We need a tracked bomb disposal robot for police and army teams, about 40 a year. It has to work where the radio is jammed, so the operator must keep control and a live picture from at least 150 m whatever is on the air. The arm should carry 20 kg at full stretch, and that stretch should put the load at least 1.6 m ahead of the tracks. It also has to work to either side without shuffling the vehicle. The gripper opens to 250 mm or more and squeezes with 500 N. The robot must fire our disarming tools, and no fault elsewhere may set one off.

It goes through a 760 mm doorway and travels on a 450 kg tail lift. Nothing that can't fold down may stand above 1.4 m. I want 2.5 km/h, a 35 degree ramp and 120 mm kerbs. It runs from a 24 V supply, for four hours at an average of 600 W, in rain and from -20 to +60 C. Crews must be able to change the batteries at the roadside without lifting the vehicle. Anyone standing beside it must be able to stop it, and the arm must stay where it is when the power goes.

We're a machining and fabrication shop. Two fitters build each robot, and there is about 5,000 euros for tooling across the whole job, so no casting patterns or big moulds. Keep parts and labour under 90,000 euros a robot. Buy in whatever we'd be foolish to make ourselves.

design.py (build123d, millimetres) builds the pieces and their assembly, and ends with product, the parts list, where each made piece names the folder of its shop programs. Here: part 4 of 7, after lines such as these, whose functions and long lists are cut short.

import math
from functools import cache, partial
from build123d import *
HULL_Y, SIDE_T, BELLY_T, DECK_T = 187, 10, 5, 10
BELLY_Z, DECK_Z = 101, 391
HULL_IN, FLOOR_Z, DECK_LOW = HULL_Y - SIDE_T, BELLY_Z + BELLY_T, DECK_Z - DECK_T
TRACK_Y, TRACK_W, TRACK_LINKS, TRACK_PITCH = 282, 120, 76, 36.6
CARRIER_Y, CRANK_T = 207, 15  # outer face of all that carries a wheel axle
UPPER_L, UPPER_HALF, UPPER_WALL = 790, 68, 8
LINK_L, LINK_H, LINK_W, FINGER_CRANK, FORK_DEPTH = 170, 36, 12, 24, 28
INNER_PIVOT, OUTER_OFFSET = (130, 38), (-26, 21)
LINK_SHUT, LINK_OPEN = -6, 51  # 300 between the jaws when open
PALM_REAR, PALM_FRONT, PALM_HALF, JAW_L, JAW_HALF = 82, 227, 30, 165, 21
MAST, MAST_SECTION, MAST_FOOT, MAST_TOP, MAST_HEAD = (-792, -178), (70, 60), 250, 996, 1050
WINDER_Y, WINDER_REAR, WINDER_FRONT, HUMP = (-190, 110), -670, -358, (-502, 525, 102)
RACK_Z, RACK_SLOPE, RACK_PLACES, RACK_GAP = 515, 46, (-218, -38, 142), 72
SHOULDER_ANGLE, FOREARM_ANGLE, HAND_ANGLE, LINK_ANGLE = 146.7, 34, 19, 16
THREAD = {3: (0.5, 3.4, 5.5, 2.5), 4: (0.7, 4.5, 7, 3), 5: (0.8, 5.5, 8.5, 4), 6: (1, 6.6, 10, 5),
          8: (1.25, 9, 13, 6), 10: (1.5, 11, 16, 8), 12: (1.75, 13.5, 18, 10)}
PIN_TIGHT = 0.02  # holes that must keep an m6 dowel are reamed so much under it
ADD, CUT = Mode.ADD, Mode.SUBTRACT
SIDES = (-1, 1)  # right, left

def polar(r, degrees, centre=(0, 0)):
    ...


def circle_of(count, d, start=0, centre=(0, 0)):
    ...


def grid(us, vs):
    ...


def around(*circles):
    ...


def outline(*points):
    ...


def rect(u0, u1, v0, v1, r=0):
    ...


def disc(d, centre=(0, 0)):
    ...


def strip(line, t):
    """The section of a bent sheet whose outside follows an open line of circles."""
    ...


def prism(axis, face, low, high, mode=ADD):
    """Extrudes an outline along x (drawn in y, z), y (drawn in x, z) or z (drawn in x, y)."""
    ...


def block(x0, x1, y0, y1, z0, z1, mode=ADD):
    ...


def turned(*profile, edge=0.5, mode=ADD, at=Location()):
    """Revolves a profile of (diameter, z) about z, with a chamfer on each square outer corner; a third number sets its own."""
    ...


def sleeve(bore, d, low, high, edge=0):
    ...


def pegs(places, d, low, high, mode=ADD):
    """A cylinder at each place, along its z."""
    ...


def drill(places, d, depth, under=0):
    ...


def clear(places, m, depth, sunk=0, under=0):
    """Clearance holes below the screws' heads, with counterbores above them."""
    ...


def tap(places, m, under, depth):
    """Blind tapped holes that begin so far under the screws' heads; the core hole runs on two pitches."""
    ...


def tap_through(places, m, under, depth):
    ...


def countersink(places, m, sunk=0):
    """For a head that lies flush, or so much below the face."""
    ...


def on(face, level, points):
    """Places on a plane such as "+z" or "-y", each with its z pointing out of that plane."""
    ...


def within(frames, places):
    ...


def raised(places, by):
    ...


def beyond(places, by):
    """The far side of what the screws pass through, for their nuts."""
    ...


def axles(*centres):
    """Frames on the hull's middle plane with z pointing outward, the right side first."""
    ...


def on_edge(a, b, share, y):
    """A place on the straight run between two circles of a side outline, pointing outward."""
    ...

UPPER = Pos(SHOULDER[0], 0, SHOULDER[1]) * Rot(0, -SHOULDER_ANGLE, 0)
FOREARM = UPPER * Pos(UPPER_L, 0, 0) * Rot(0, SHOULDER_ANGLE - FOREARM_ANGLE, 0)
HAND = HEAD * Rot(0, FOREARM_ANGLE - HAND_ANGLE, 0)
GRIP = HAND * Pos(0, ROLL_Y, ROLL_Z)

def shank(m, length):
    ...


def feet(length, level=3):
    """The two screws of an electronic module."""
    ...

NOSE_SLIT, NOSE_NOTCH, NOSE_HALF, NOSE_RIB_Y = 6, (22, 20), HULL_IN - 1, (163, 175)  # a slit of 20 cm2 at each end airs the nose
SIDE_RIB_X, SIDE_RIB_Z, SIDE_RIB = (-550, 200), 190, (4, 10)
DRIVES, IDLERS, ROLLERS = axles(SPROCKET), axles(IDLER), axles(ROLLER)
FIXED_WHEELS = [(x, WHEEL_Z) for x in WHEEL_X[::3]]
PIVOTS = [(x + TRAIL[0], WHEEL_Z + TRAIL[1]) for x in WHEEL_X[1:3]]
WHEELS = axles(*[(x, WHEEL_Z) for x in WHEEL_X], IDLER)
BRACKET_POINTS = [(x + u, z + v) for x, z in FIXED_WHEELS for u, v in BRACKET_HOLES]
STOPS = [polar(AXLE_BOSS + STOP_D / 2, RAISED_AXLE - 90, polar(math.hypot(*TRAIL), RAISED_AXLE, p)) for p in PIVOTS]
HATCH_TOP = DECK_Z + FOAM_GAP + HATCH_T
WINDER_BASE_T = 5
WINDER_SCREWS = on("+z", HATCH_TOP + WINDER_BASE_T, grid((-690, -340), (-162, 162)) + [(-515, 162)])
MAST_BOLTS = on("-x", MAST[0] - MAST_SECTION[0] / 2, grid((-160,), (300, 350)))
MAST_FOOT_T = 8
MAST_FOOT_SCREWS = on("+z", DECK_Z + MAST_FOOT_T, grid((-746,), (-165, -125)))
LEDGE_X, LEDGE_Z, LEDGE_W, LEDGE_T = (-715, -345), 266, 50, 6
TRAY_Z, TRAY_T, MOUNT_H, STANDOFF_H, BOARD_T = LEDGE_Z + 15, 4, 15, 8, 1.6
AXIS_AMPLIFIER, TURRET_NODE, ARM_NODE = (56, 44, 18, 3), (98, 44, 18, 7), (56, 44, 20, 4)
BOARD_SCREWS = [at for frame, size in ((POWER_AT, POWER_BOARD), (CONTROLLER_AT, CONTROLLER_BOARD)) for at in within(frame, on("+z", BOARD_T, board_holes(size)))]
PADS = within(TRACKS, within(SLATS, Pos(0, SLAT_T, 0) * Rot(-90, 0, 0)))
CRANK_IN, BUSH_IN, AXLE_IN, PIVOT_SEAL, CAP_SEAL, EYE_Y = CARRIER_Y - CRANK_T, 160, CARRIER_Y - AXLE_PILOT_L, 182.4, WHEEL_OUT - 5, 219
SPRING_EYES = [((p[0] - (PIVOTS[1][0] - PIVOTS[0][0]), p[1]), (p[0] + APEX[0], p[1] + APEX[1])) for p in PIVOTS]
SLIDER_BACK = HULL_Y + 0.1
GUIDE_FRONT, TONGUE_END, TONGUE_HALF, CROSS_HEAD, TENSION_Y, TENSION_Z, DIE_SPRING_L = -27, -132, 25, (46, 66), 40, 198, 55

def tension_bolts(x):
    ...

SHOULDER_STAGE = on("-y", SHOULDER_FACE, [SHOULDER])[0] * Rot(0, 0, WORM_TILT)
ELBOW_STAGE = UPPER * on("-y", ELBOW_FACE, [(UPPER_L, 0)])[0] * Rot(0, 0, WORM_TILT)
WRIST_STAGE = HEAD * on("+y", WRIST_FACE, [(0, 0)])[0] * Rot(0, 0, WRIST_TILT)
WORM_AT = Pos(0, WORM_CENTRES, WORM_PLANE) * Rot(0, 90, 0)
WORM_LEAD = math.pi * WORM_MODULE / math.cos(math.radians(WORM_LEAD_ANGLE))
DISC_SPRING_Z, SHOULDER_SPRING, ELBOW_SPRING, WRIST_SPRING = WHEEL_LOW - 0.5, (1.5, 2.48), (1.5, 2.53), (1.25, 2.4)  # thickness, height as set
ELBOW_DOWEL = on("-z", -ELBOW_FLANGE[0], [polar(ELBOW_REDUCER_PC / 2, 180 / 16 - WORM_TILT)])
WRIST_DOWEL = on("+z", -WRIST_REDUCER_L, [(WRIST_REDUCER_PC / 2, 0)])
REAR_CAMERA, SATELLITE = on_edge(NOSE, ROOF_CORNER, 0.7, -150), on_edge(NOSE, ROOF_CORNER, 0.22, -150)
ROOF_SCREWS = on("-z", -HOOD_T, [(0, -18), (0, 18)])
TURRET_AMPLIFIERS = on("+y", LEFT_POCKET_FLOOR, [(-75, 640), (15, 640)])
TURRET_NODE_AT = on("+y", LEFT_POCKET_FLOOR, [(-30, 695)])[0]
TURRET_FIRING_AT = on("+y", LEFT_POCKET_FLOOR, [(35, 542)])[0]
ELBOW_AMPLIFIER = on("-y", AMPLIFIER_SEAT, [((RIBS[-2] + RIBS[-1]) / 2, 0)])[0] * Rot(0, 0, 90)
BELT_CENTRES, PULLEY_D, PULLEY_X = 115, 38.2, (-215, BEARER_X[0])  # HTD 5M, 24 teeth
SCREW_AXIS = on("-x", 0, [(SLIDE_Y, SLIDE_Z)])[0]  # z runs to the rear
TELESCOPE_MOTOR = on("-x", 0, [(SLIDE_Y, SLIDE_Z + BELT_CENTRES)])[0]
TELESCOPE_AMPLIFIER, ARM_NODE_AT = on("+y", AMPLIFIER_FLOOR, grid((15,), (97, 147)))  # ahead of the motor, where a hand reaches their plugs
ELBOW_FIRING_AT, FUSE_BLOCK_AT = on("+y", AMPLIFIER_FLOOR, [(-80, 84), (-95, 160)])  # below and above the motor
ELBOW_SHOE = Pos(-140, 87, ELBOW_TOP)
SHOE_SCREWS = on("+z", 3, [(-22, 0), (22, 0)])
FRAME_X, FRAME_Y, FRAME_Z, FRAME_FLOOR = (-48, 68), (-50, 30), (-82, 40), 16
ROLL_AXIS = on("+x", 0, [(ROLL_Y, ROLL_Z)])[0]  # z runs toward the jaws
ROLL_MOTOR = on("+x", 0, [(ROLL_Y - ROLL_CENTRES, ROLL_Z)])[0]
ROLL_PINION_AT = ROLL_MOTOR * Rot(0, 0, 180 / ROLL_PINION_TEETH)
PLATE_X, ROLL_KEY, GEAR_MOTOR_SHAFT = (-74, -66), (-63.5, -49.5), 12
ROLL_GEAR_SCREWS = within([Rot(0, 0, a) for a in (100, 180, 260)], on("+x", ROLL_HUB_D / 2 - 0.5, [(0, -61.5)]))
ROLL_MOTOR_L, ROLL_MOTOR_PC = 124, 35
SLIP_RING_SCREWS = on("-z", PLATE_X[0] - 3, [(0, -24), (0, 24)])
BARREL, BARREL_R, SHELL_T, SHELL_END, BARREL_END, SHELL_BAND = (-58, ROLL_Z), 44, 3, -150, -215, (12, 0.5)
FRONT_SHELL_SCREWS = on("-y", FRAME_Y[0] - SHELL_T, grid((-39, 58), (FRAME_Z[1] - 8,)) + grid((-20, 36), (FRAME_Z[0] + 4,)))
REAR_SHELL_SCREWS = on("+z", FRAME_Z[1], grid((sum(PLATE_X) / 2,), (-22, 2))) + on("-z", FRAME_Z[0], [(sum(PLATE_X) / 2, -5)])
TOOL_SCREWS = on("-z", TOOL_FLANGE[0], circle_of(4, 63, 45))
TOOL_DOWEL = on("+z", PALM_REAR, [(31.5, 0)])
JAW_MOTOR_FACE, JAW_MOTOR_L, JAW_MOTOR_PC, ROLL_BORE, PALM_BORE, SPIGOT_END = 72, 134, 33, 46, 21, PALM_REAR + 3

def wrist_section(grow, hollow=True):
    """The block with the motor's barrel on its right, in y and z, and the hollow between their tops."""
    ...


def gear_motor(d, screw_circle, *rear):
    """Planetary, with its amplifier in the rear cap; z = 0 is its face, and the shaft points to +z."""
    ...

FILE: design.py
def make_jaw_motor():
    with BuildPart() as p:
        gear_motor(40, JAW_MOTOR_PC, (40, 18 - JAW_MOTOR_L), (28, 18 - JAW_MOTOR_L), (28, -JAW_MOTOR_L), (0, -JAW_MOTOR_L))
        block(-5, 5, -5, 5, -JAW_MOTOR_L - 10, -JAW_MOTOR_L)  # drives the slip ring
    return p.part


def make_slip_ring():
    with BuildPart() as p:
        turned((20.1, PLATE_X[0]), (36, PLATE_X[0]), (36, -128), (0, -128), (0, -110), (20.1, -110))
        prism("z", around((0, -24, 5), (0, 0, 18), (0, 24, 5), (0, 0, 18)), PLATE_X[0] - 3, PLATE_X[0])
        prism("z", disc(20.1), -110, PLATE_X[0], CUT)
        clear(SLIP_RING_SCREWS, 3, 3)
    return p.part


def make_slip_ring_rotor():
    end = JAW_MOTOR_FACE - JAW_MOTOR_L
    with BuildPart() as p:
        turned((0, -109.9), (20, -109.9), (20, end), (0, end))
        block(-5, 5, -5, 5, end - 10, end, CUT)
    return p.part


def make_wrist_rear_shell():
    """Covers the roll motor and the slip ring; the barrel ends in a ball, and a band stiffens the rim."""
    barrel = on("-x", 0, [BARREL])[0]
    ball = -BARREL_END - BARREL_R
    with BuildPart() as p:
        prism("x", wrist_section(SHELL_BAND[1], hollow=False), FRAME_X[0] - SHELL_BAND[0], FRAME_X[0])
        for t, mode in ((0, ADD), (SHELL_T, CUT)):
            prism("x", wrist_section(-t), SHELL_END + t, FRAME_X[0], mode)
            pegs([barrel], 2 * (BARREL_R - t) - 0.2, 100, ball, mode)
            with Locations(barrel * Pos(0, 0, ball)):
                Sphere(BARREL_R - t - 0.1, 0, 90, align=(Align.CENTER, Align.CENTER, Align.MIN), mode=mode)
        clear(REAR_SHELL_SCREWS, 3, SHELL_T)
    return p.part


def make_wrist_front_shell():
    """Closes the frame's open side and runs the barrel out toward the palm."""
    rear, front = FRAME_X[0] + 0.5, FRAME_X[1]
    barrel = on("+x", 0, [BARREL])[0]
    with BuildPart() as p:
        prism("x", wrist_section(0), rear, 36)
        turned((0, 30), (2 * BARREL_R - 0.2, 30), (2 * BARREL_R - 0.2, 40), (80, 52), (62, 62), (30, front), (0, front), edge=0, at=barrel)
        block(rear, front, FRAME_Y[0] - SHELL_T, FRAME_Y[0], FRAME_Z[0], FRAME_Z[1] - 1)
        turned((0, rear), (2 * (BARREL_R - SHELL_T), rear), (2 * (BARREL_R - SHELL_T), 39), (75, 50), (58, 59), (28, front - SHELL_T), (0, front - SHELL_T), edge=0, at=barrel, mode=CUT)
        block(rear, front, FRAME_Y[0], 50, -100, 100, CUT)
        block(rear, front, -100, 50, FRAME_Z[1] - 1, 100, CUT)
        clear(FRONT_SHELL_SCREWS, 3, SHELL_T, 30)
    return p.part


# ---------------------------------------------------------------- gripper; the origin is on the roll axis

CRANK_ANGLE = -90 - (LINK_SHUT + LINK_OPEN) / 2
CRANK_PIN = polar(FINGER_CRANK, CRANK_ANGLE)
PALM_GAP, PALM_WALL, FRONT_POST, JAW_PITCH = LINK_H / 2 + 0.2, 93, 200, 2
NUT_X, NUT_Y, NUT_H, SLOT_FOOT, BLOCK_W, BLOCK_Y, BLOCK_BORE = (-14, 18), 21.5, 18, 8.3, 12, (-5.5, 7.5), 8.03
FINGERS = [GRIP * Rot(180, 0, 0), GRIP]  # right, left
OUTER_PIVOT = tuple(a + b for a, b in zip(INNER_PIVOT, OUTER_OFFSET))
INNER_LINK_AT, OUTER_LINK_AT = (Pos(*p) * Rot(0, 0, LINK_ANGLE) for p in (INNER_PIVOT, OUTER_PIVOT))
JAW_AT = Pos(*polar(LINK_L, LINK_ANGLE, INNER_PIVOT))
JAW_FACE = -polar(LINK_L, LINK_SHUT, INNER_PIVOT)[1]
PALM_PINS = on("+z", PALM_HALF, [(x, s * y) for s in SIDES for x, y in (INNER_PIVOT, OUTER_PIVOT)])
PALM_SCREWS = on("+z", PALM_HALF - 5.5, grid((214,), (-12.5, 12.5)) + grid((98.5,), (-35, 35)))
GRIPPER_CAMERA_SCREWS = on("+z", PALM_HALF + 10, grid((108,), (-14, 14)))
JAW_PLATE_SCREWS = on("+y", 4, grid((35, 68), (-8, 8)))
GRIP_AXIS = on("+x", 0, [(0, 0)])[0]
GRIP_HEAD_D, GRIP_HEAD = 20, (SPIGOT_END + 2.1, 103)
THRUST_BEARING, COLLAR_D, COLLAR_L = (10, 26, 11), 24, 10  # 51200
THRUST_X = FRONT_POST - THRUST_BEARING[2]
PAD_X, PAD_T, PAD_GRIP = 96, 8, 8
PAD_SCREWS = on("+y", JAW_FACE + PAD_T + PAD_GRIP, grid((104, 148), (-15, 15)))
SPRING_PIN_D, SPRING_PIN_L, SPRING_PIN_WALL, SPRING_PIN_CHAMFER, SPRING_PIN_SLOT = 4, 20, 0.8, 0.75, 0.48  # ISO 8752
GRIP_PIN = on("-x", -GRIP_HEAD_D / 2, [(0, 96)])[0]


def nut_x(angle):
    """Where the nut stands when the links lie at this angle."""
    return polar(FINGER_CRANK, angle + CRANK_ANGLE, INNER_PIVOT)[0]


def palm_outline(rear):
    return outline((rear, -69, 3), (128, -69, 20), (PALM_FRONT, -38, 4), (PALM_FRONT, 38, 4), (128, 69, 20), (rear, 69, 3))


def make_palm():
    """Walls close the screw's room at both sides, up to the inner links' bosses."""
    with BuildPart() as p:
        prism("z", palm_outline(PALM_REAR), -PALM_HALF, -PALM_GAP)
        block(PALM_REAR, PALM_WALL, -42, 42, -PALM_GAP, PALM_HALF)
        boss = [(PALM_REAR, 12), (PALM_WALL, 12), (PALM_WALL, 16, 8.5), (PALM_WALL + 10, 29, 8.5), (118, 37), (118, 42), (PALM_REAR, 42)]
        wall = [(149.5, NUT_Y + 0.5), (161, NUT_Y + 0.5), (FRONT_POST, 18.5, 6.5), (FRONT_POST, 0), (PALM_FRONT, 0), (PALM_FRONT, 19), (FRONT_POST, 22.5), (149.5, 26.5)]
        for s in SIDES:
            for side in (boss, wall):
                prism("z", outline(*[(q[0], s * q[1], *q[2:]) for q in side][::s]), -PALM_GAP, PALM_GAP)
        stop = nut_x(LINK_OPEN) + NUT_X[1]
        block(stop, FRONT_POST, -NUT_Y - 0.5, NUT_Y + 0.5, -PALM_GAP, -14)  # stops the nut's rib
        drill(on("+z", -14, grid((stop,), (6 - NUT_Y, NUT_Y - 6))), 13, PALM_GAP - 14)
        pegs([GRIP_AXIS], PALM_BORE, PALM_REAR, PALM_WALL, CUT)
        pegs([GRIP_AXIS], 10, FRONT_POST, PALM_FRONT, CUT)
        drill(on("+x", PALM_WALL, [(0, 21)]), 7, 11)  # camera lead
        drill(PALM_PINS, 8 - PIN_TIGHT, 2 * PALM_HALF)
        tap(PALM_SCREWS, 5, PALM_HALF - 5.5 - PALM_GAP, 11.5)
        tap(within(GRIP_AXIS, TOOL_SCREWS), 6, 6, 12)
        drill(within(GRIP_AXIS, TOOL_DOWEL), 6.03, 8, -8)
    return p.part


def make_palm_lid():
    with BuildPart() as p:
        prism("z", palm_outline(PALM_WALL + 0.1), PALM_GAP, PALM_HALF)
        prism("z", around((PALM_WALL - 5, 0, 4.5), (PALM_WALL + 2, 0, 4.5)), PALM_GAP, PALM_HALF, CUT)  # camera lead
        drill(PALM_PINS, 8.03, 12)
        clear(PALM_SCREWS, 5, 7, 5.5)
        tap_through(GRIPPER_CAMERA_SCREWS, 5, 10, 12)
    return p.part


def make_grip_screw():
    (collar, neck), shoulder = GRIP_HEAD, THRUST_X
    with BuildPart() as p:
        turned((GEAR_MOTOR_SHAFT, collar), (GRIP_HEAD_D, collar), (GRIP_HEAD_D, neck), (11, neck), (11, 106), (14, 106), (14, shoulder, 1), (9.95, shoulder), (9.95, PALM_FRONT - 3),
               (0, PALM_FRONT - 3), (0, neck - 2), (GEAR_MOTOR_SHAFT, neck - 2))
        drill([GRIP_PIN], SPRING_PIN_D + 0.5, GRIP_HEAD_D)
    return p.part


def make_thrust_collar():
    """Locked on the end of the screw's thread, it backs the thrust bearing's washer to beyond the balls"""
    with BuildPart() as p:
        turned((14, THRUST_X - COLLAR_L, 0), (COLLAR_D, THRUST_X - COLLAR_L), (COLLAR_D, THRUST_X), (14, THRUST_X, 0))
    return p.part


def make_jaw_motor_shaft():
    with BuildPart() as p:
        turned((0, JAW_MOTOR_FACE - 19.9), (GEAR_MOTOR_SHAFT - 0.02, JAW_MOTOR_FACE - 19.9), (GEAR_MOTOR_SHAFT - 0.02, GRIP_HEAD[1] - 2.5), (0, GRIP_HEAD[1] - 2.5))
        drill([GRIP_PIN], SPRING_PIN_D, GRIP_HEAD_D)
    return p.part


def make_spring_pin():
    """As it sits in the motor's shaft, its slot in the line of the load"""
    with BuildPart() as pin:
        with Locations((0, 0, -SPRING_PIN_L / 2)):
            Cylinder(SPRING_PIN_D / 2, SPRING_PIN_L)
            chamfer(pin.edges().filter_by(GeomType.CIRCLE), SPRING_PIN_CHAMFER, 0.5 * SPRING_PIN_WALL)
            Cylinder(SPRING_PIN_D / 2 - SPRING_PIN_WALL, SPRING_PIN_L, mode=Mode.SUBTRACT)
        with Locations((0, -SPRING_PIN_D / 2, -SPRING_PIN_L / 2)):
            Box(SPRING_PIN_SLOT, SPRING_PIN_D, SPRING_PIN_L, mode=Mode.SUBTRACT)
    return pin.part


def make_grip_nut():
    """Slides between palm and lid; the crank pins' blocks run in its two slots"""
    half = BLOCK_W / 2 + 0.04
    with BuildPart() as p:
        block(*NUT_X, -NUT_Y, NUT_Y, -NUT_H / 2, NUT_H / 2)
        block(*NUT_X, -5.5, 5.5, 0.1 - PALM_GAP, PALM_GAP - 0.1)
        for s in SIDES:
            prism("z", rect(-half, half, *sorted((s * SLOT_FOOT, s * 40)), 3.2), -NUT_H / 2, NUT_H / 2, CUT)
        pegs([GRIP_AXIS], 14, *NUT_X, CUT)
    return p.part


@cache
def make_slide_block(bore=BLOCK_BORE):
    """Hardened; it turns on its crank pin, and spreads the pin's 5000 N over the wall of the nut's slot"""
    (low, high), half = BLOCK_Y, BLOCK_W / 2
    with BuildPart() as p:
        prism("z", outline((-half, low, 3.2), (half, low, 3.2), (half, high, 1), (-half, high, 1)), -NUT_H / 2, NUT_H / 2)
        drill(on("+z", NUT_H / 2, [(0, 0)]), bore, NUT_H)
    return p.part


def link_bar(*crank):
    """A finger link, forked for the jaw."""
    half, boss = LINK_W / 2, 9
    neck = math.sqrt((boss + 6.5) ** 2 - (half + 6.5) ** 2) + 0.01
    hollows = [(neck, -half - 6.5, -6.5), (LINK_L - neck, -half - 6.5, -6.5)]
    lower = [*crank, (neck + 3, *hollows[0][1:]), hollows[1]] if crank else hollows
    prism("z", around((0, 0, boss), *lower, (LINK_L, 0, boss), *[(x, -y, r) for x, y, r in hollows[::-1]]), -LINK_H / 2, LINK_H / 2)
    block(LINK_L - FORK_DEPTH, LINK_L + 20, -20, 20, -8.2, 8.2, CUT)
    drill(on("+z", LINK_H / 2, [(LINK_L, 0)]), 8 - PIN_TIGHT, LINK_H)


@cache
def make_outer_link():
    with BuildPart() as p:
        link_bar()
        drill(on("+z", LINK_H / 2, [(0, 0)]), 8.1, LINK_H)
    return p.part


@cache
def make_inner_link():
    with BuildPart() as p:
        link_bar((*CRANK_PIN, 7.5))
        block(-30, 20, -40, -9.5, -9.2, 9.2, CUT)  # fork for the nut
        drill(on("+z", LINK_H / 2, [(0, 0)]), 8.1, LINK_H)
        drill(on("+z", LINK_H / 2, [CRANK_PIN]), 8 - PIN_TIGHT, LINK_H)
    return p.part


def jaw_outline(start):
    """With a vee in its tip."""
    return outline((start, -JAW_HALF), (JAW_L, -JAW_HALF), (JAW_L, -11), (JAW_L - 11, 0, 4.5), (JAW_L, 11), (JAW_L, JAW_HALF), (start, JAW_HALF))


@cache
def make_jaw():
    with BuildPart() as p:
        prism("y", jaw_outline(12), JAW_FACE, 2)
        prism("z", around((12, -16, 0), (20, -16, 0), (20, 2, 0), (17, 8.5, -6.5), (*OUTER_OFFSET, 8.5), (0, 0, 8.5), (7.5, -13, -4.5)), -8, 8)
        block(PAD_X, JAW_L, JAW_FACE, JAW_FACE + PAD_T, -JAW_HALF, JAW_HALF, CUT)
        drill(on("+z", 8, [(0, 0), OUTER_OFFSET]), 8.1, 16)
        drill(on("-y", JAW_FACE, grid((32, 56, 80), (0,))), 14, 8)  # sockets for the magazine's tools
        clear(PAD_SCREWS, 3, PAD_GRIP, 7)
        tap(JAW_PLATE_SCREWS, 3, 2, 7)
    return p.part


@cache
def make_jaw_pad():
    """The grooved tip that grips, and is changed when worn."""
    with BuildPart() as p:
        prism("y", jaw_outline(PAD_X + 0.1), JAW_FACE, JAW_FACE + PAD_T)
        for z in range(-18, 19, 6):
            block(PAD_X, JAW_L, JAW_FACE, JAW_FACE + 1, z - 1.6, z + 1.6, CUT)
        tap(PAD_SCREWS, 3, PAD_GRIP, 4.8)
    return p.part


@cache
def make_jaw_plate():
    with BuildPart() as p:
        prism("y", rect(18, 85, -16, 16, 5), 2, 4)
        clear(JAW_PLATE_SCREWS, 3, 2)
    return p.part


def make_gripper_camera():
    """Camera with its ring lamp, and the rangefinder on top."""
    with BuildPart() as p:
        prism("z", rect(100, 125, -24, 24, 3), PALM_HALF, PALM_HALF + 10)
        prism("y", outline((116, PALM_HALF), (212, PALM_HALF), (212, 78), (140, 78), (132, 50), (116, 50)), -36, 36)
        prism("y", outline((140, 78), (205, 78), (205, 104, 2), (150, 112, 4)), -30, 30)
        prism("x", rect(-32, 32, PALM_HALF + 3, 76, 7), 212, 226)
        prism("x", rect(-29, 29, PALM_HALF + 6, 73, 5), 225, 226, CUT)  # the lamp's glass
        drill(on("+x", 226, [(0, 55)]), 34, 4)
        prism("x", rect(-27, 27, 82, 100, 2), 203.5, 205, CUT)  # the rangefinder's window
        prism("z", rect(172, 198, -12, 12, 2), 103, 112, CUT)
        clear(GRIPPER_CAMERA_SCREWS, 5, 10)
    return p.part


# ---------------------------------------------------------------- mast and pan-tilt cameras

MAST_AT, MAST_WALL, MAST_CORNER, INNER_MAST, INNER_MAST_FOOT, MAST_HEAD_T = Pos(*MAST, 0), 3, 5, (60, 50), 560, 8
MAST_PINS = on("+y", MAST_SECTION[1] / 2, grid((0,), (620, 950)))
MAST_SLEEVE_D, MAST_SLEEVE_WALL, SLEEVE_PROUD = 12, 1.5, 0.5
MAST_SHOE = MAST_AT * Pos(0, 0, MAST_HEAD + MAST_HEAD_T)
SHOE_H, SHOE_SLOT, CAMERA_TILT_Z = 20, (40, 9), 117
SHOE_LOCK = on("-y", -32, [(0, 14.5)])
CHAIN_SCREWS = on("-x", -MAST_SECTION[0] / 2 - 4, grid((-9, 9), (470,))) + on("-x", -INNER_MAST[0] / 2 - 4, grid((-9, 9), (1014,)))
RADIO_SCREWS = on("+z", MAST_HEAD + MAST_HEAD_T, grid((-104,), (-13, 13)))
ANTENNA = on("+z", MAST_HEAD + MAST_HEAD_T, [(-104, 0)])


def box_section(size, wall):
    return rect(wall - size[0] / 2, size[0] / 2 - wall, wall - size[1] / 2, size[1] / 2 - wall, MAST_CORNER - wall)


def make_mast():
    with BuildPart() as p:
        prism("z", box_section(MAST_SECTION, 0), MAST_FOOT, MAST_TOP)
        prism("z", box_section(MAST_SECTION, MAST_WALL), MAST_FOOT, MAST_TOP, CUT)
        clear(within(MAST_AT.inverse(), MAST_BOLTS), 8, MAST_SECTION[0])
        clear(MAST_PINS, 8, MAST_SECTION[1])
        drill(within(MAST_AT.inverse(), MAST_BOLTS) + MAST_PINS, MAST_SLEEVE_D + 0.2, MAST_WALL)
        tap_through(CHAIN_SCREWS[:2], 3, 4, MAST_WALL)
    return p.part


def mast_sleeve(across):
    """Passes the near wall and bears on the far one, so that the bolt doesn't crush the tube"""
    with BuildPart() as p:
        sleeve(MAST_SLEEVE_D - 2 * MAST_SLEEVE_WALL, MAST_SLEEVE_D, MAST_WALL - across, SLEEVE_PROUD)
    return p.part


@cache
def make_bolt_sleeve():
    return mast_sleeve(MAST_SECTION[0])


@cache
def make_pin_sleeve():
    return mast_sleeve(MAST_SECTION[1])


def make_mast_foot():
    with BuildPart() as p:
        prism("z", outline((-48, -42, 4), (48, -42, 4), (54, 0), (54, 66, 4), (36, 66, 4), (36, 42), (-48, 42, 4)), DECK_Z, DECK_Z + MAST_FOOT_T)
        prism("z", box_section(MAST_SECTION, -0.2), DECK_Z, DECK_Z + MAST_FOOT_T, CUT)
        clear(within(MAST_AT.inverse(), MAST_FOOT_SCREWS), 6, MAST_FOOT_T)
    return p.part


def make_inner_mast():
    """Its height is set by two cross bolts."""
    with BuildPart() as p:
        prism("z", box_section(INNER_MAST, 0), INNER_MAST_FOOT, MAST_HEAD)
        prism("z", box_section(INNER_MAST, MAST_WALL), INNER_MAST_FOOT, MAST_HEAD, CUT)
        drill(MAST_PINS, MAST_SLEEVE_D + 0.2, MAST_SECTION[1])
        tap_through(CHAIN_SCREWS[2:], 3, 4, MAST_WALL)
    return p.part


@cache
def make_mast_liner():
    """Fills the gap between the tubes at each cross bolt"""
    with BuildPart() as p:
        prism("z", rect(-31.8, 31.8, -26.8, 26.8, 3), -20, 20)
        prism("z", box_section(INNER_MAST, -0.2), -20, 20, CUT)
        drill(on("+y", 30, [(0, 0)]), MAST_SLEEVE_D + 0.5, 60)
    return p.part


def make_mast_head():
    with BuildPart() as p:
        prism("z", outline((-116, -20, 4), (-60, -20), (-42, -32), (40, -32, 3), (40, 32, 3), (-42, 32), (-60, 20), (-116, 20, 4)), MAST_HEAD, MAST_HEAD + MAST_HEAD_T)
        drill(on("+z", MAST_HEAD + MAST_HEAD_T, [(0, 0)]), 12.5, MAST_HEAD_T)
        tap_through(raised(SHOE_SCREWS, MAST_HEAD + MAST_HEAD_T), 6, 3, MAST_HEAD_T)
        clear(RADIO_SCREWS, 4, MAST_HEAD_T)
        tap_through(ANTENNA, 5, 0, MAST_HEAD_T)
    return p.part


def make_cable_chain():
    """Hangs behind the mast from the inner tube to the outer."""
    rear, top = -MAST_SECTION[0] / 2, -INNER_MAST[0] / 2
    line = [(top - 4, 1044, 0), (rear - 16, 1016, 28), (rear - 16, 516, 28), (rear - 4, 488, 0)]
    with BuildPart() as p:
        prism("y", strip(line, 16), -18, 18)
        block(rear - 40, rear - 28, -14, 14, 530, 1010, CUT)  # the cables lie here
        block(top - 4, top, -18, 18, 1004, 1044)
        block(rear - 4, rear, -18, 18, 460, 504)
        with Locations(*[(rear - 44, 0, z) for z in range(530, 1010, 20)]):
            Box(4, 36, 3, mode=CUT)  # joints of the links
        clear(CHAIN_SCREWS, 3, 4)
    return p.part


def make_radio():
    """Hangs under the mast head."""
    with BuildPart() as p:
        prism("z", rect(-116, -92, -20, 20, 6), 875, MAST_HEAD)
        drill(RADIO_SCREWS, 4, 10, MAST_HEAD_T)
        drill(ANTENNA, 7, 12, MAST_HEAD_T)  # its antenna lead
    return p.part


def make_antenna():
    with BuildPart() as p:
        shank(5, MAST_HEAD_T)
        turned((0, 0), (11, 0), (11, 30), (8, 36), (8, 90), (10, 94), (10, 162, 1), (0, 162), edge=0)
    return p.part


@cache
def make_camera_shoe():
    """The camera's tenon lies in its slot, drawn to one side by a cross screw."""
    with BuildPart() as p:
        prism("z", rect(-38, 38, -32, 32, 3), 0, SHOE_H)
        block(-38, 38, -SHOE_SLOT[0] / 2, SHOE_SLOT[0] / 2, SHOE_SLOT[1], SHOE_H, CUT)
        drill(on("+z", SHOE_SLOT[1], [(0, 0)]), 12.5, SHOE_SLOT[1])
        clear(SHOE_SCREWS, 6, 3, 6)
        clear(SHOE_LOCK, 6, 12)
    return p.part


@cache
def make_camera_base():
    """z = 0 is the top of the shoe."""
    with BuildPart() as p:
        block(-34, 34, -SHOE_SLOT[0] / 2, SHOE_SLOT[0] / 2 - 0.2, SHOE_SLOT[1] + 0.5 - SHOE_H, 0)
        prism("z", rect(-42, 42, -38, 38, 10), 0, 28)
        chamfer(p.faces().sort_by(Axis.Z)[-1].edges(), 2)
        prism("z", disc(40.1), 12, 28, CUT)
        drill(within(Pos(0, 0, -SHOE_H), SHOE_LOCK), 6, 16, 12)
    return p.part


@cache
def make_camera_yoke():
    with BuildPart() as p:
        prism("y", rect(-44, 36, 30, 156, 10), -48, -22)
        fillet(p.faces().sort_by(Axis.Y)[0].edges(), 5)
        prism("y", Face(rect(-45, 37, 29, 157).outer_wire(), [rect(-43.4, 35.4, 30.6, 155.4, 9.4).outer_wire()]), -41, -40.4, CUT)  # seam of the side cover
        drill(on("+x", 36, grid((-36,), (75, 135))) + on("-x", -44, grid((-36,), (75, 135))), 4.5, 1.5)  # its screws
        turned((0, 12.1), (40, 12.1), (40, 29), (72, 29), (72, 56, 4), (0, 56))
        prism("y", disc(30.1, (0, CAMERA_TILT_Z)), -38, -22, CUT)
    return p.part


@cache
def make_camera_head():
    """The origin is on the tilt axis."""
    with BuildPart() as p:
        prism("x", rect(-21, 47, -34, 36, 14), -42, 50)
        prism("z", rect(-30, 36, -9, 35, 8), 30, 46)
        turned((0, 50), (68, 50), (68, 64, 2), (50, 64), (44, 56), (0, 56), at=on("+x", 0, [(13, 1)])[0])
        drill(on("+x", 64, circle_of(6, 57, 30, (13, 1))), 3.5, 1.5)  # screws of the lens ring
        prism("y", disc(30), -37.9, -21)
    return p.part


# ---------------------------------------------------------------- fibre winder and tool magazine

WINDER_FLOOR, WINDER_SIDE_T, WINDER_HOOD_T, BEAM_T = HATCH_TOP + WINDER_BASE_T, 4, 2, 10
HUMP_REAR = HUMP[0] - HUMP[2]
WINDER_LINE = [(WINDER_FRONT, WINDER_FLOOR, 0), (WINDER_FRONT - 5, 508, 5), HUMP, (HUMP_REAR, WINDER_FLOOR, 0)]
REEL = (HUMP[0], HUMP[1] - 6)
REEL_SCREWS = on("-y", WINDER_Y[0], circle_of(3, 60, 90, REEL))
REEL_AXIS, REEL_W, REEL_CARRIAGE, REEL_TRAVERSE = on("+y", 0, [REEL])[0], 60, (-74, 38), 29
FIBRE_GUIDE = on("-x", HUMP_REAR, [(0, 462)])
WINDER_LEAD = [on_edge(*WINDER_LINE[:2], 0.38, 0)]
SWITCH_BOX = Pos(-380, WINDER_Y[0], WINDER_FLOOR)
SWITCH_DEPTH = 21
SWITCH_SCREWS = on("-y", -SWITCH_DEPTH, [(-10, 10), (-10, 34)])
RACK_Y = [y + s * RACK_GAP / 2 for y in RACK_PLACES for s in SIDES]
RACK_T, RACK_MOUNT_H, RACK_PLATE_T = 12, 20, 6
RACK = Pos(-683, 0, 569) * Rot(0, -RACK_SLOPE, 0)  # x runs up the tool plates, from their lower end
RACK_MOUNTS = on("+z", -RACK_PLATE_T - RACK_MOUNT_H, [(18, 0), (92, 0)])
RACKS = [Pos(0, y, 0) * RACK for y in RACK_Y]


def make_winder_base():
    with BuildPart() as p:
        prism("z", rect(WINDER_REAR - 32, WINDER_FRONT + 30, WINDER_Y[0] - 10, 174, 6), HATCH_TOP, WINDER_FLOOR)
        prism("z", rect(HUMP_REAR + 4, WINDER_FRONT - 6, WINDER_Y[0] + WINDER_SIDE_T, WINDER_Y[1] - WINDER_SIDE_T, 5), HATCH_TOP, WINDER_FLOOR, CUT)
        clear(WINDER_SCREWS, 6, WINDER_BASE_T)
    return p.part


@cache
def make_winder_side():
    with BuildPart() as p:
        prism("y", around(*WINDER_LINE), 0, WINDER_SIDE_T)
        prism("y", rect(WINDER_REAR, HUMP_REAR, WINDER_FLOOR, RACK_Z), 0, WINDER_SIDE_T)
        clear(within(Pos(0, -WINDER_Y[0], 0), REEL_SCREWS), 6, WINDER_SIDE_T)
        tap_through(within(Pos(0, -WINDER_Y[0], 0) * SWITCH_BOX, SWITCH_SCREWS), 4, SWITCH_DEPTH, WINDER_SIDE_T)
    return p.part


def make_winder_hood():
    with BuildPart() as p:
        prism("y", strip(WINDER_LINE, WINDER_HOOD_T), WINDER_Y[0] + WINDER_SIDE_T, WINDER_Y[1] - WINDER_SIDE_T)
        drill(FIBRE_GUIDE, 16.2, WINDER_HOOD_T)
        drill(WINDER_LEAD, 12, WINDER_HOOD_T)
    return p.part


def make_fibre_reel():
    """The fixed part of the reel, with its rotary joint: a hub and a square bar."""
    low, high = WINDER_Y[0] + WINDER_SIDE_T, WINDER_Y[1] - WINDER_SIDE_T - 0.5
    with BuildPart() as p:
        pegs([REEL_AXIS], 80, low, REEL_CARRIAGE[0] - REEL_TRAVERSE)
        prism("y", Pos(*REEL) * rect(-12, 12, -12, 12), low, high)
        pegs([REEL_AXIS], 60, REEL_CARRIAGE[1] + REEL_TRAVERSE, high)
        drill(REEL_SCREWS, 6, 14, WINDER_SIDE_T)
    return p.part


def make_reel_carriage():
    """Holds the motors, and shifts the drum past the fixed guide by one fibre for each turn."""
    (low, high), side = REEL_CARRIAGE, REEL_W / 2 + 4.1
    with BuildPart() as p:
        turned((0, low), (100, low), (100, -side), (60, -side), (60, side), (70, side), (70, high), (0, high))
        prism("z", rect(-12.05, 12.05, -12.05, 12.05), low, high, CUT)
    return p.part


def make_reel_drum():
    """With its 200 m of 2 mm fibre: 17 layers of 30 turns on a core of 90."""
    half = REEL_W / 2
    with BuildPart() as p:
        turned((60.1, -half - 4), (180, -half - 4), (180, -half), (158, -half), (158, half), (180, half), (180, half + 4), (60.1, half + 4))
    return p.part


def make_fibre_guide():
    """A springy tube that keeps the fibre clear of the tracks."""
    with BuildPart() as p:
        turned((4, -8), (16, -8), (16, 0), (24, 0), (24, 20), (9.9, 26), (9.9, 490), (4, 490), edge=0)
    return p.part


def make_fibre_nozzle():
    with BuildPart() as p:
        turned((10, 480), (24, 480), (32, 490), (32, 512), (22, 524), (4, 524), (4, 490), (10, 490), edge=0)
    return p.part


def make_rack_beam():
    with BuildPart() as p:
        prism("z", rect(WINDER_REAR - 2, HUMP_REAR - 2, RACK_Y[0] - 14, RACK_Y[-1] + 14, 4), RACK_Z, RACK_Z + BEAM_T)
    return p.part


@cache
def make_rack_bracket():
    """An L with a slanted seat at the end of each leg."""
    low, high = (RACK * at for at in RACK_MOUNTS)
    (a, b), (c, d) = ([tuple((at * Pos(s * 13, 0, 0)).position)[::2] for s in SIDES] for at in (low, high))
    foot, post = RACK_Z + BEAM_T, HUMP_REAR - 3
    with BuildPart() as p:
        prism("y", outline((a[0], foot), (post, foot), (post, 565), (d[0], d[1] - 22), d, c, (post - 20, 575), (post - 20, 552, 6), (b[0] + 8, 552, 4), b, a), -RACK_T / 2, RACK_T / 2)
        tap([low, high], 6, 0, 10)
    return p.part


@cache
def make_rack_plate():
    """A tool's eared plate hangs between two of these."""
    with BuildPart() as p:
        prism("z", outline((0, -16, 2), (184, -16, 2), (184, 16, 2), (0, 16, 2)), -RACK_PLATE_T, 0)
        screws = raised(RACK_MOUNTS, RACK_PLATE_T + RACK_MOUNT_H)
        clear(screws, 6, RACK_PLATE_T)
        countersink(screws, 6)
    return p.part


def make_stowed_tool():
    """A cutter on its eared plate, in the magazine's frame."""
    inner = RACK_GAP / 2 - 16
    with BuildPart() as p:
        for low, high in ((0, 6), (-RACK_PLATE_T - 6, -RACK_PLATE_T - 0.4)):
            block(112, 184, -inner - 10, inner + 10, low, high)
        block(112, 196, 0.2 - inner, inner - 0.2, -RACK_PLATE_T - 6, 6)
        block(184, 196, -inner - 10, inner + 10, -RACK_PLATE_T - 6, 6)
        prism("y", outline((190, -40, 3), (262, -40, 3), (262, 12, 3), (190, 12, 3)), -24, 24)
        prism("y", outline((204, -84, 4), (232, -120, 3), (252, -112, 3), (236, -88), (262, -74, 3), (256, -40), (204, -40)), -6, 6)
    return p.part


def make_winder_switch():
    """The box for the red button at the winder's foot."""
    with BuildPart() as p:
        block(-28, 20, -SWITCH_DEPTH, 0, 0, 46)
        clear(SWITCH_SCREWS, 4, SWITCH_DEPTH)
    return p.part


def make_red_button():
    with BuildPart() as p:
        turned((0, 0), (21, 0), (21, 24), (16, 24), (16, 29, 1.5), (0, 29))
    return p.part


# ---------------------------------------------------------------- where the copies stand; the right side comes first

FLIP = Rot(180, 0, 0)
STAGES = [SHOULDER_STAGE, ELBOW_STAGE, WRIST_STAGE]
WORMS = within(STAGES, WORM_AT)
DISC_SPRINGS = beyond(STAGES, -DISC_SPRING_Z)
CLUTCH_NUTS = raised(DISC_SPRINGS[0], SHOULDER_SPRING[1]) + raised(DISC_SPRINGS[1], ELBOW_SPRING[1]) + raised(DISC_SPRINGS[2], WRIST_SPRING[1])
REDUCER_DOWELS = raised(within(ELBOW_STAGE, ELBOW_DOWEL) + within(WRIST_STAGE, WRIST_DOWEL), -8)
ELBOW_AXIS = UPPER * Pos(UPPER_L, 0, 0)
HULL_SIDES = [Pos(0, -HULL_Y, 0), Pos(0, HULL_IN, 0)]
LEDGES = [Pos(sum(LEDGE_X) / 2, s * HULL_IN, LEDGE_Z - LEDGE_T) * Rot(0, 0, 90 + s * 90) for s in SIDES]
SIDE_RIBS = [Pos(0, s * (HULL_Y + SIDE_RIB[0] / 2), SIDE_RIB_Z) for s in SIDES]
NOSE_RIBS = [Pos(0, -sum(NOSE_RIB_Y), 0), Pos(0, 0, 0)]
BRACKETS, CRANKS = ([Pos(x, s * CARRIER_Y, z) for s in SIDES for x, z in centres] for centres in (FIXED_WHEELS, PIVOTS))
PIVOT_AXES, CRANK_STOPS = axles(*PIVOTS), raised(axles(*STOPS), HULL_Y)
AXLE_SCREWS = [beyond(at, -back)[0] for at, back in zip(WHEELS, 2 * (HULL_Y, CRANK_IN, CRANK_IN, HULL_Y, SLIDER_BACK))]
BRACKET_BOLTS = raised(axles(*BRACKET_POINTS), CARRIER_Y)
POST_WASHERS = raised(axles(SPRING_EYES[0][0], SPRING_EYES[0][1], SPRING_EYES[1][1]), CARRIER_Y)
POSTS = raised(axles(*SPRING_EYES[0], *SPRING_EYES[1]), CARRIER_Y + 2)
DIE_SPRINGS = within(IDLERS, tension_bolts(GUIDE_FRONT))
JAM_NUTS = within(IDLERS, tension_bolts(CROSS_HEAD[1]))
BOARD_SPACERS = raised(BOARD_SCREWS, -BOARD_T - STANDOFF_H)
AMPLIFIERS = TURRET_AMPLIFIERS + [UPPER * ELBOW_AMPLIFIER, FOREARM * TELESCOPE_AMPLIFIER]

NODE_SCREWS = within(TURRET_NODE_AT, feet(TURRET_NODE[0])) + within(FOREARM * ARM_NODE_AT, feet(ARM_NODE[0]))
FIRING_UNITS = [TURRET_FIRING_AT, FOREARM * ELBOW_FIRING_AT]
ROOF_FITTING_SCREWS = within([REAR_CAMERA, SATELLITE], ROOF_SCREWS)
PULLEYS = within(FOREARM, [SCREW_AXIS, TELESCOPE_MOTOR])
ROLL_SHAFT_AT, ROLL_MOTOR_AT = HAND * ROLL_AXIS, HAND * ROLL_MOTOR
JAW_SCREW_AT = GRIP * GRIP_AXIS * Rot(0, 0, -90)
INNER_LINKS, OUTER_LINKS, JAWS = (within(FINGERS, at) for at in (INNER_LINK_AT, OUTER_LINK_AT, JAW_AT))
CRANK_PINS = within(INNER_LINKS, Pos(*CRANK_PIN, -LINK_H / 2))
SLIDE_BLOCKS = within(INNER_LINKS, Pos(*CRANK_PIN) * Rot(0, 0, -LINK_ANGLE))
JAW_PINS = within(JAWS, [Pos(*p, -LINK_H / 2) for p in ((0, 0), OUTER_OFFSET)])
SHOES = [MAST_SHOE, FOREARM * ELBOW_SHOE]
CAMERAS = raised(SHOES, SHOE_H)
CAMERA_HEADS = raised(CAMERAS, CAMERA_TILT_Z)
MAST_PIN_PLACES = within(MAST_AT, MAST_PINS)
WINDER_SIDES = [Pos(0, WINDER_Y[0], 0), Pos(0, WINDER_Y[1] - WINDER_SIDE_T, 0)]
RED_BUTTON = SWITCH_BOX * on("+x", 20, [(-11, 26)])[0]
STOWED_TOOL = Pos(0, RACK_PLACES[1], 0) * RACK

# ---------------------------------------------------------------- words for the product

ALU, HARD_ALU, SHEET = "aluminium 6061-T6", "aluminium 7075-T6", "aluminium 5052-H32"
MILD, STEEL, ALLOY, STAINLESS, RACE = "mild steel S235", "steel C45", "alloy steel 42CrMo4", "stainless steel 304", "bearing steel 100Cr6"
CHROME_STEEL, BRONZE, ACETAL = "stainless steel 420", "phosphor bronze", "acetal (POM)"
PAINT, BLACK, BARE = "#364158 paint", "#17181b paint", "aluminium"
GREY, SILVER, BLACK_ANODISED = "#85858a anodised aluminium", "#b4b4b6 anodised aluminium", "#17181b anodised aluminium"
WHITE, RED, SHELL_GREY = "#e3e4e2 paint", "#d0262b plastic", "#9a9aa0 plastic"

# Gear motors and reducers are built to order, with the faces and shafts drawn here
TRACK_MOTOR = "bevel-planetary gear motor 24 V 800 W, 60:1, 140 N m, with spring brake and encoder"
TURRET_MOTOR = "planetary gear motor 24 V 250 W, 320:1, with slip clutch, 1 N m brake and absolute encoder"
SHOULDER_MOTOR = "brushless motor 24 V 400 W, 1.3 N m, with 2 N m brake and encoder"
ELBOW_MOTOR = "brushless motor 24 V 250 W, 0.8 N m, with 1 N m brake and encoder"
WRIST_MOTOR = "brushless motor 24 V 120 W, 0.4 N m, with 0.5 N m brake, encoder and built-in CAN driver"
SLIDE_MOTOR = "planetary gear motor 24 V 150 W, 5:1, with absolute encoder"
ROLL_DRIVE = "planetary gear motor 24 V 90 W, 113:1, with slip clutch, brake, encoder and built-in CAN driver"
JAW_DRIVE = "planetary gear motor 24 V 90 W, 66:1, with absolute encoder and built-in CAN driver with a fused 1 A outlet"
SHOULDER_REDUCER = "planetary reducer 55:1, 1500 N m, with output bearing and seal"
# The cycloidal reducers last 6000 h with 245 and 122 N m at 15 rpm: at these joints' speeds and full torque, 2700 and 6900 h
ELBOW_GEAR = "hollow cycloidal reducer 45:1, 612 N m, 1225 N m shock, with output bearing, seals and centre tube"
WRIST_GEAR = "hollow cycloidal reducer 30:1, 244 N m, 610 N m shock, with output bearing, seals and centre tube"
WORM_WHEEL = "throated bronze worm wheel, module 1.5, 40 teeth, for a one-start worm of 18, bored to order"
ARM_DISC_SPRING = "disc spring DIN 2093, 50 x 25.4 x 1.5, free height 3.1"
WORM_THRUST = "angular contact ball bearing 71900 AC, 10 x 22 x 6"
SLEWING_RING = "sealed crossed roller slewing ring, bore 115, outside 240, width 28, static 135 kN"
LEAD_SCREW = "lead screw Tr 20 x 4 with flanged bronze nut, self-locking"
SLIP_RING = "slip ring, 12 ways of 5 A, with absolute encoder"
COLLECTOR = "sealed slip ring, 2 ways of 80 A, 8 signal ways and Ethernet"
FIBRE_REEL = "traversing motor reel 24 V 20 W with 200 m of fibre and rotary joint"
SEALANT = "polyurethane sealant, from the cartridge"
CAMERA = "pan-tilt zoom camera 24 V 12 W, with gear motors and encoders"
WINDER_SWITCH = "latching stop switch in its box, 2 NC"
PACK_CONNECTOR = "two-pole drawer connector 175 A, touch-proof, with floating contacts"

UP, DOWN, AHEAD, BEHIND, LEFT, RIGHT = [0, 0, 1], [0, 0, -1], [1, 0, 0], [-1, 0, 0], [0, 1, 0], [0, -1, 0]
HANDS, OUTWARD = ("right", "left"), (RIGHT, LEFT)
BRACKET_NAMES = ["Wheel bracket-1", "Wheel bracket-2", "Left wheel bracket-1", "Left wheel bracket-2"]
CRANK_NAMES = ["Bell crank-1", "Bell crank-2", "Left bell crank-1", "Left bell crank-2"]


def point(place, x=0, y=0, z=0):
    return [round(v, 3) for v in (place * Pos(x, y, z)).position]


def way(place, x=0, y=0, z=0):
    """A direction or a move, given in the frame of a place."""
    return [round(v, 6) for v in (place * Pos(x, y, z)).position - place.position]


def made(folder, material, finish, **more):
    return {"folder": folder, "material": material, "finish": finish, **more}


def unit(name, grams, finish, material, threads=()):
    return {"bought": name, "grams": grams, "finish": finish, "material": material, **({"threads": threads} if threads else {})}


def thread(male, d, pitch, start, end):
    return {"male": male, "d": d, "pitch": pitch or THREAD[d][0], "from": list(start), "to": list(end)}


def stud(d, length, pitch=None):
    return [thread(True, d, pitch, (0, 0, 0), (0, 0, -length))]


def tapped(places, d, under, depth, pitch=None):
    return [thread(False, d, pitch, point(at, z=-under), point(at, z=-under - depth)) for at in places]


def output_threads(high, screw_circle, count):
    return tapped(on("-z", -high, circle_of(count, screw_circle)), 6, 0, 16)


END_THREAD = tapped([Pos(0, 0, -PULLEY_X[0] - 0.5)], 5, 0, 12)
ROLL_THREADS, JAW_THREADS = (tapped(on("+z", 0, circle_of(4, d, 45)), 4, 0, 10) for d in (ROLL_MOTOR_PC, JAW_MOTOR_PC))


def copies(name, last, first=1):
    return [f"{name}-{k}" for k in range(first, last + 1)]


def lot(name, count=1, which=0):
    """The first, second or a later set of so many copies."""
    return copies(name, (which + 1) * count, which * count + 1)


def rings(bearing, which=0):
    return lot(f"{bearing} outer", 1, which) + lot(f"{bearing} inner", 1, which)


def put(what, direction=None, travel=0, **more):
    return {"put": [what] if isinstance(what, str) else what, **({"from": direction, "travel": travel} if direction else {}), **more}


def each(name, places, travel, first=1):
    """Copies that go in along their own axes; those that are parallel share a step."""
    steps = {}
    for number, at in enumerate(places, first):
        steps.setdefault(tuple(way(at, z=1)), []).append(f"{name}-{number}")
    return [put(names, list(direction), travel) for direction, names in steps.items()]


def group(name, steps, *args, **more):
    """Built on the bench, then put in as one."""
    return [{"group": name, "steps": steps}, put(f"@{name}", *args, **more)]


def hinge(name, on_body, moves, place, axis=None, limits=None, **more):
    return {"name": name, "type": "hinge", "on": on_body, "moves": moves, "at": point(place), "axis": axis or way(place, z=1),
            **({"range": [round(v, 1) for v in limits]} if limits else {}), **more}


def spins(body, on_body, place):
    return hinge(body, on_body, body, place)


def pairs(a, b, how):
    return [[p, q, how] for p, q in zip(a, b)]


# ---------------------------------------------------------------- order of assembly
# Screws and nuts go in with medium thread lock, which also seals the threads that pass the hull; those on the plastic shells go in dry.
# Flanges and covers that have no rubber seal of their own take liquid gasket

def wheel_steps(kind, body, k, out):
    """A wheel takes its bearings on the bench, and goes on its axle."""
    inward, name = [-v for v in out], f"{kind.lower()} {k + 1}"
    steps = [put(f"{body}-{k + 1}"), put(rings(f"{kind} bearing", 2 * k), inward, 30), put(f"{kind} spacer-{k + 1}", out, 100), put(rings(f"{kind} bearing", 2 * k + 1), out, 45)]
    cap = [put(f"{kind} cap-{k + 1}"), put(f"{kind} cap ring-{k + 1}", out, 15)]
    return [*group(name, steps, out, 110), put(f"{kind} nut-{k + 1}", out, 30), *group(f"{name} cap", cap, out, 30)]


def axle_steps(n, s):
    return [put(f"Wheel axle-{n}", OUTWARD[s], 25), put(f"Axle screw-{n}", OUTWARD[1 - s], 35)]


def running_gear_steps(s):
    out, inward, side, n = OUTWARD[s], OUTWARD[1 - s], HANDS[s], s + 1
    by_doorway = [[0, 70 * inward[1], 0], [400, 0, 0]]
    steps = [put([f"Track motor-{n}", f"Track motor output-{n}"], path=[[0, 54 * inward[1], 0], [0, 0, 300]])]
    steps += group(f"{side} final drive", [
        put(f"Drive housing-{n}"), put([f"Drive bearing cup-{2 * n}", f"Drive bearing cone-{2 * n}"], out, 40), put(f"Drive seal-{n}", out, 20),
        put([f"Drive bearing cup-{2 * n - 1}", f"Drive bearing cone-{2 * n - 1}"], inward, 40), put(f"Drive shaft-{n}", out, 200),
        put(f"Drive lock nut-{n}", inward, 80), put(f"Drive key-{n}", AHEAD, 70)], out, 100)
    steps += [put(lot("Drive screw", 6, s), out, 150)]
    steps += group(f"{side} sprocket", [put(f"Sprocket-{n}"), put(f"Sprocket hub-{n}", out, 20), put(lot("Sprocket bolt", 3, s), out, 40)], out, 110)
    steps += [put(lot("Hub screw", 12, s), out, 35), put(lot("Pivot bush", 2, s), out, 40), put(lot("Crank stop", 2, s), out, 20), put(lot("Stop screw", 2, s), out, 35)]
    for k in (2 * s, 2 * s + 1):
        steps += group(f"wheel bracket {k + 1}", [put(BRACKET_NAMES[k]), *axle_steps(5 * s + 1 + 3 * (k % 2), s)], out, 30)
        steps += group(f"bell crank {k + 1}", [put(CRANK_NAMES[k]), put(f"Pivot shaft-{k + 1}", out, 60), put(f"Pivot seal-{k + 1}", inward, 30),
                                                 *axle_steps(5 * s + 2 + k % 2, s)], out, 60)
    steps += [put(lot("Bracket screw", 6, s), out, 45), put(lot("Pivot washer", 2, s), path=by_doorway), put(lot("Pivot screw", 2, s), path=by_doorway),
              put(lot("Post washer", 3, s), out, 20), put(lot("Suspension spring", 2, s), out, 130), put(lot("Spring post", 4, s), out, 130)]
    steps += [put(f"Tensioner guide-{n}", out, 40), put(lot("Guide screw", 6, s), out, 45)]
    steps += group(f"{side} slider", [put(f"Tensioner slider-{n}"), *axle_steps(5 * n, s)], AHEAD, 130)
    steps += [put(lot("Die spring", 2, s), out, 40), put(lot("Tension nut", 2, s), out, 40), put(lot("Jam nut", 2, s), AHEAD, 20), put(lot("Tension bolt", 2, s), AHEAD, 140),
              put(f"Roller axle-{n}", out, 40), put(f"Roller axle nut-{n}", path=[[0, 80 * inward[1], 0], [-50, 0, 0], [0, 0, 130]])]
    for k in range(5 * s, 5 * n):
        steps += wheel_steps("Wheel", "Wheel", k, out)
    steps += wheel_steps("Roller", "Return roller", s, out)
    # The track comes with its pads vulcanised on, is laid round the wheels and is closed by its last hinge pin
    return steps + [put(f"Track chain-{n}", in_place="wound")] + each("Tread pad", PADS[s * TRACK_LINKS:n * TRACK_LINKS], 10, s * TRACK_LINKS + 1)


def worm_stage_steps(k, joint):
    """The clutch is set on the bench; the worm is screwed in past the throated wheel, and the closed stage goes over the reducer's input.
    The worm takes its rear bearing first, and goes into the front one against an anvil that reaches in where the end cap follows.
    The depth to the rear bearing is gauged, and the shim chosen that leaves the worm 0.03 to 0.05 of end play."""
    out, inward, tail, n = way(STAGES[k], z=1), way(STAGES[k], z=-1), way(STAGES[k], x=-1), k + 1
    spring = "Disc spring-1" if joint == "Shoulder" else f"{joint} disc spring-1"
    clutch = [put(f"Clutch hub-{n}"), *[put(name, inward, 30) for name in (f"Worm wheel-{n}", f"Pressure plate-{n}", spring, f"Clutch nut-{n}")], put(f"Hub washer-{n}", out, 10)]
    worm = [put(f"Worm-{n}"), put(rings("Worm bearing", 2 * k), tail, 15)]
    return group(f"{joint.lower()} worm drive", [
        put(f"Worm case-{n}"), put(f"Worm case seal-{n}", out, 10), put(rings("Worm bearing", 2 * k + 1), tail, 95), *group(f"{joint.lower()} clutch", clutch, inward, 30),
        *group(f"{joint.lower()} worm shaft", worm, tail, round(18 * WORM_LEAD, 3), lead=round(WORM_LEAD, 4), at=point(WORMS[k])),
        put(f"Worm end cap-{n}", way(STAGES[k], x=1), 25), put(f"Worm shim-{n}", tail, 15),
        put([f"{joint} motor-1", f"{joint} motor shaft-1"], tail, 40), put(lot("Worm motor screw", 2, k), path=[way(STAGES[k], x=-18), way(STAGES[k], z=40)]),
        put(f"Worm set screw-{n}", out, 25), put(f"Filler plug-{n}", out, 15)], out, 70) + [
        put(lot("Case screw", 4, k), out, 70), put(f"Encoder ring-{n}", out, 50), put(f"Encoder reader-{n}", out, 50), put(lot("Reader screw", 2, k), out, 50)]


def gripper_steps():
    ahead, behind, up = way(GRIP, x=1), way(GRIP, x=-1), way(GRIP, z=1)
    steps = [put("Palm-1"), put("Grip nut-1", up, 60), put("Thrust bearing-1", up, 60), put("Thrust collar-1", up, 60), put("Grip screw-1", behind, 150), put("Thrust washer-1", behind, 15),
             put("Tool dowel-1", behind, 15)]
    steps += group("roll shaft", [put("Roll shaft-1"), put(["Jaw motor-1", "Jaw motor shaft-1"], behind, 170), put(lot("Jaw motor screw", 4), ahead, 30)], behind, 30)
    steps += [put(lot("Tool screw", 4), behind, 150), put("Grip pin-1", up, 45)]
    for s, side in enumerate(HANDS):
        out = way(FINGERS[s], y=1)
        steps += group(f"{side} inner link", [put(f"Inner link-{s + 1}"), put(f"Slide block-{s + 1}", way(FINGERS[s], y=-1), 25), put(f"Crank pin-{s + 1}", up, 45)], out, 80) + [put(f"Outer link-{s + 1}", up, 60)]
    steps += [put("Palm lid-1", up, 30), put(lot("Palm screw", 4), up, 30), put(lot("Palm pin", 4), up, 70)]
    for s in range(2):
        out = way(JAWS[s], y=1)
        steps += group(f"{HANDS[s]} jaw", [put(f"Jaw-{s + 1}"), put(f"Jaw pad-{s + 1}", way(JAWS[s], y=-1), 15), put(lot("Pad screw", 4, s), out, 25)], ahead, 70)
        steps += [put(lot("Link pin", 2, s), up, 45), put(f"Jaw plate-{s + 1}", out, 20), put(lot("Jaw plate screw", 4, s), out, 20)]
    return steps + [put("Gripper camera-1", up, 20), put(lot("Gripper camera screw", 2), up, 100)]


def wrist_steps():
    ahead, behind = way(HAND, x=1), way(HAND, x=-1)
    steps = [put("Wrist frame-1", RIGHT, 100), put(lot("Pitch screw", 8), RIGHT, 100), put(rings("Roll bearing", 1), ahead, 30), put("Roll seal-1", ahead, 20),
             put(rings("Roll bearing"), behind, 30)]
    steps += group("gripper", gripper_steps(), ahead, 160) + [put("Roll gear-1", behind, 40), *each("Roll gear screw", within(ROLL_SHAFT_AT, ROLL_GEAR_SCREWS), 20)]
    steps += group("roll drive", [
        put("Roll motor plate-1"), put("Roll grommet-1", behind, 15), put(["Roll motor-1", "Roll motor shaft-1"], behind, 40), put(lot("Roll motor screw", 4), ahead, 35), put("Roll key-1", way(HAND * ROLL_PINION_AT, x=1), 8),
        put("Roll pinion-1", ahead, 30), put("Roll pinion washer-1", ahead, 10), put("Roll pinion screw-1", ahead, 20),
        put(["Slip ring-1", "Slip ring rotor-1"], behind, 40), put(lot("Slip ring screw", 2), behind, 70)], behind, 40)
    return steps + [put(lot("Plate screw", 3), behind, 130), put("Wrist rear shell-1", behind, 170), *each("Rear shell screw", within(HAND, REAR_SHELL_SCREWS), 20),
                    put("Wrist front shell-1", RIGHT, 30), put(lot("Front shell screw", 4), RIGHT, 60)]
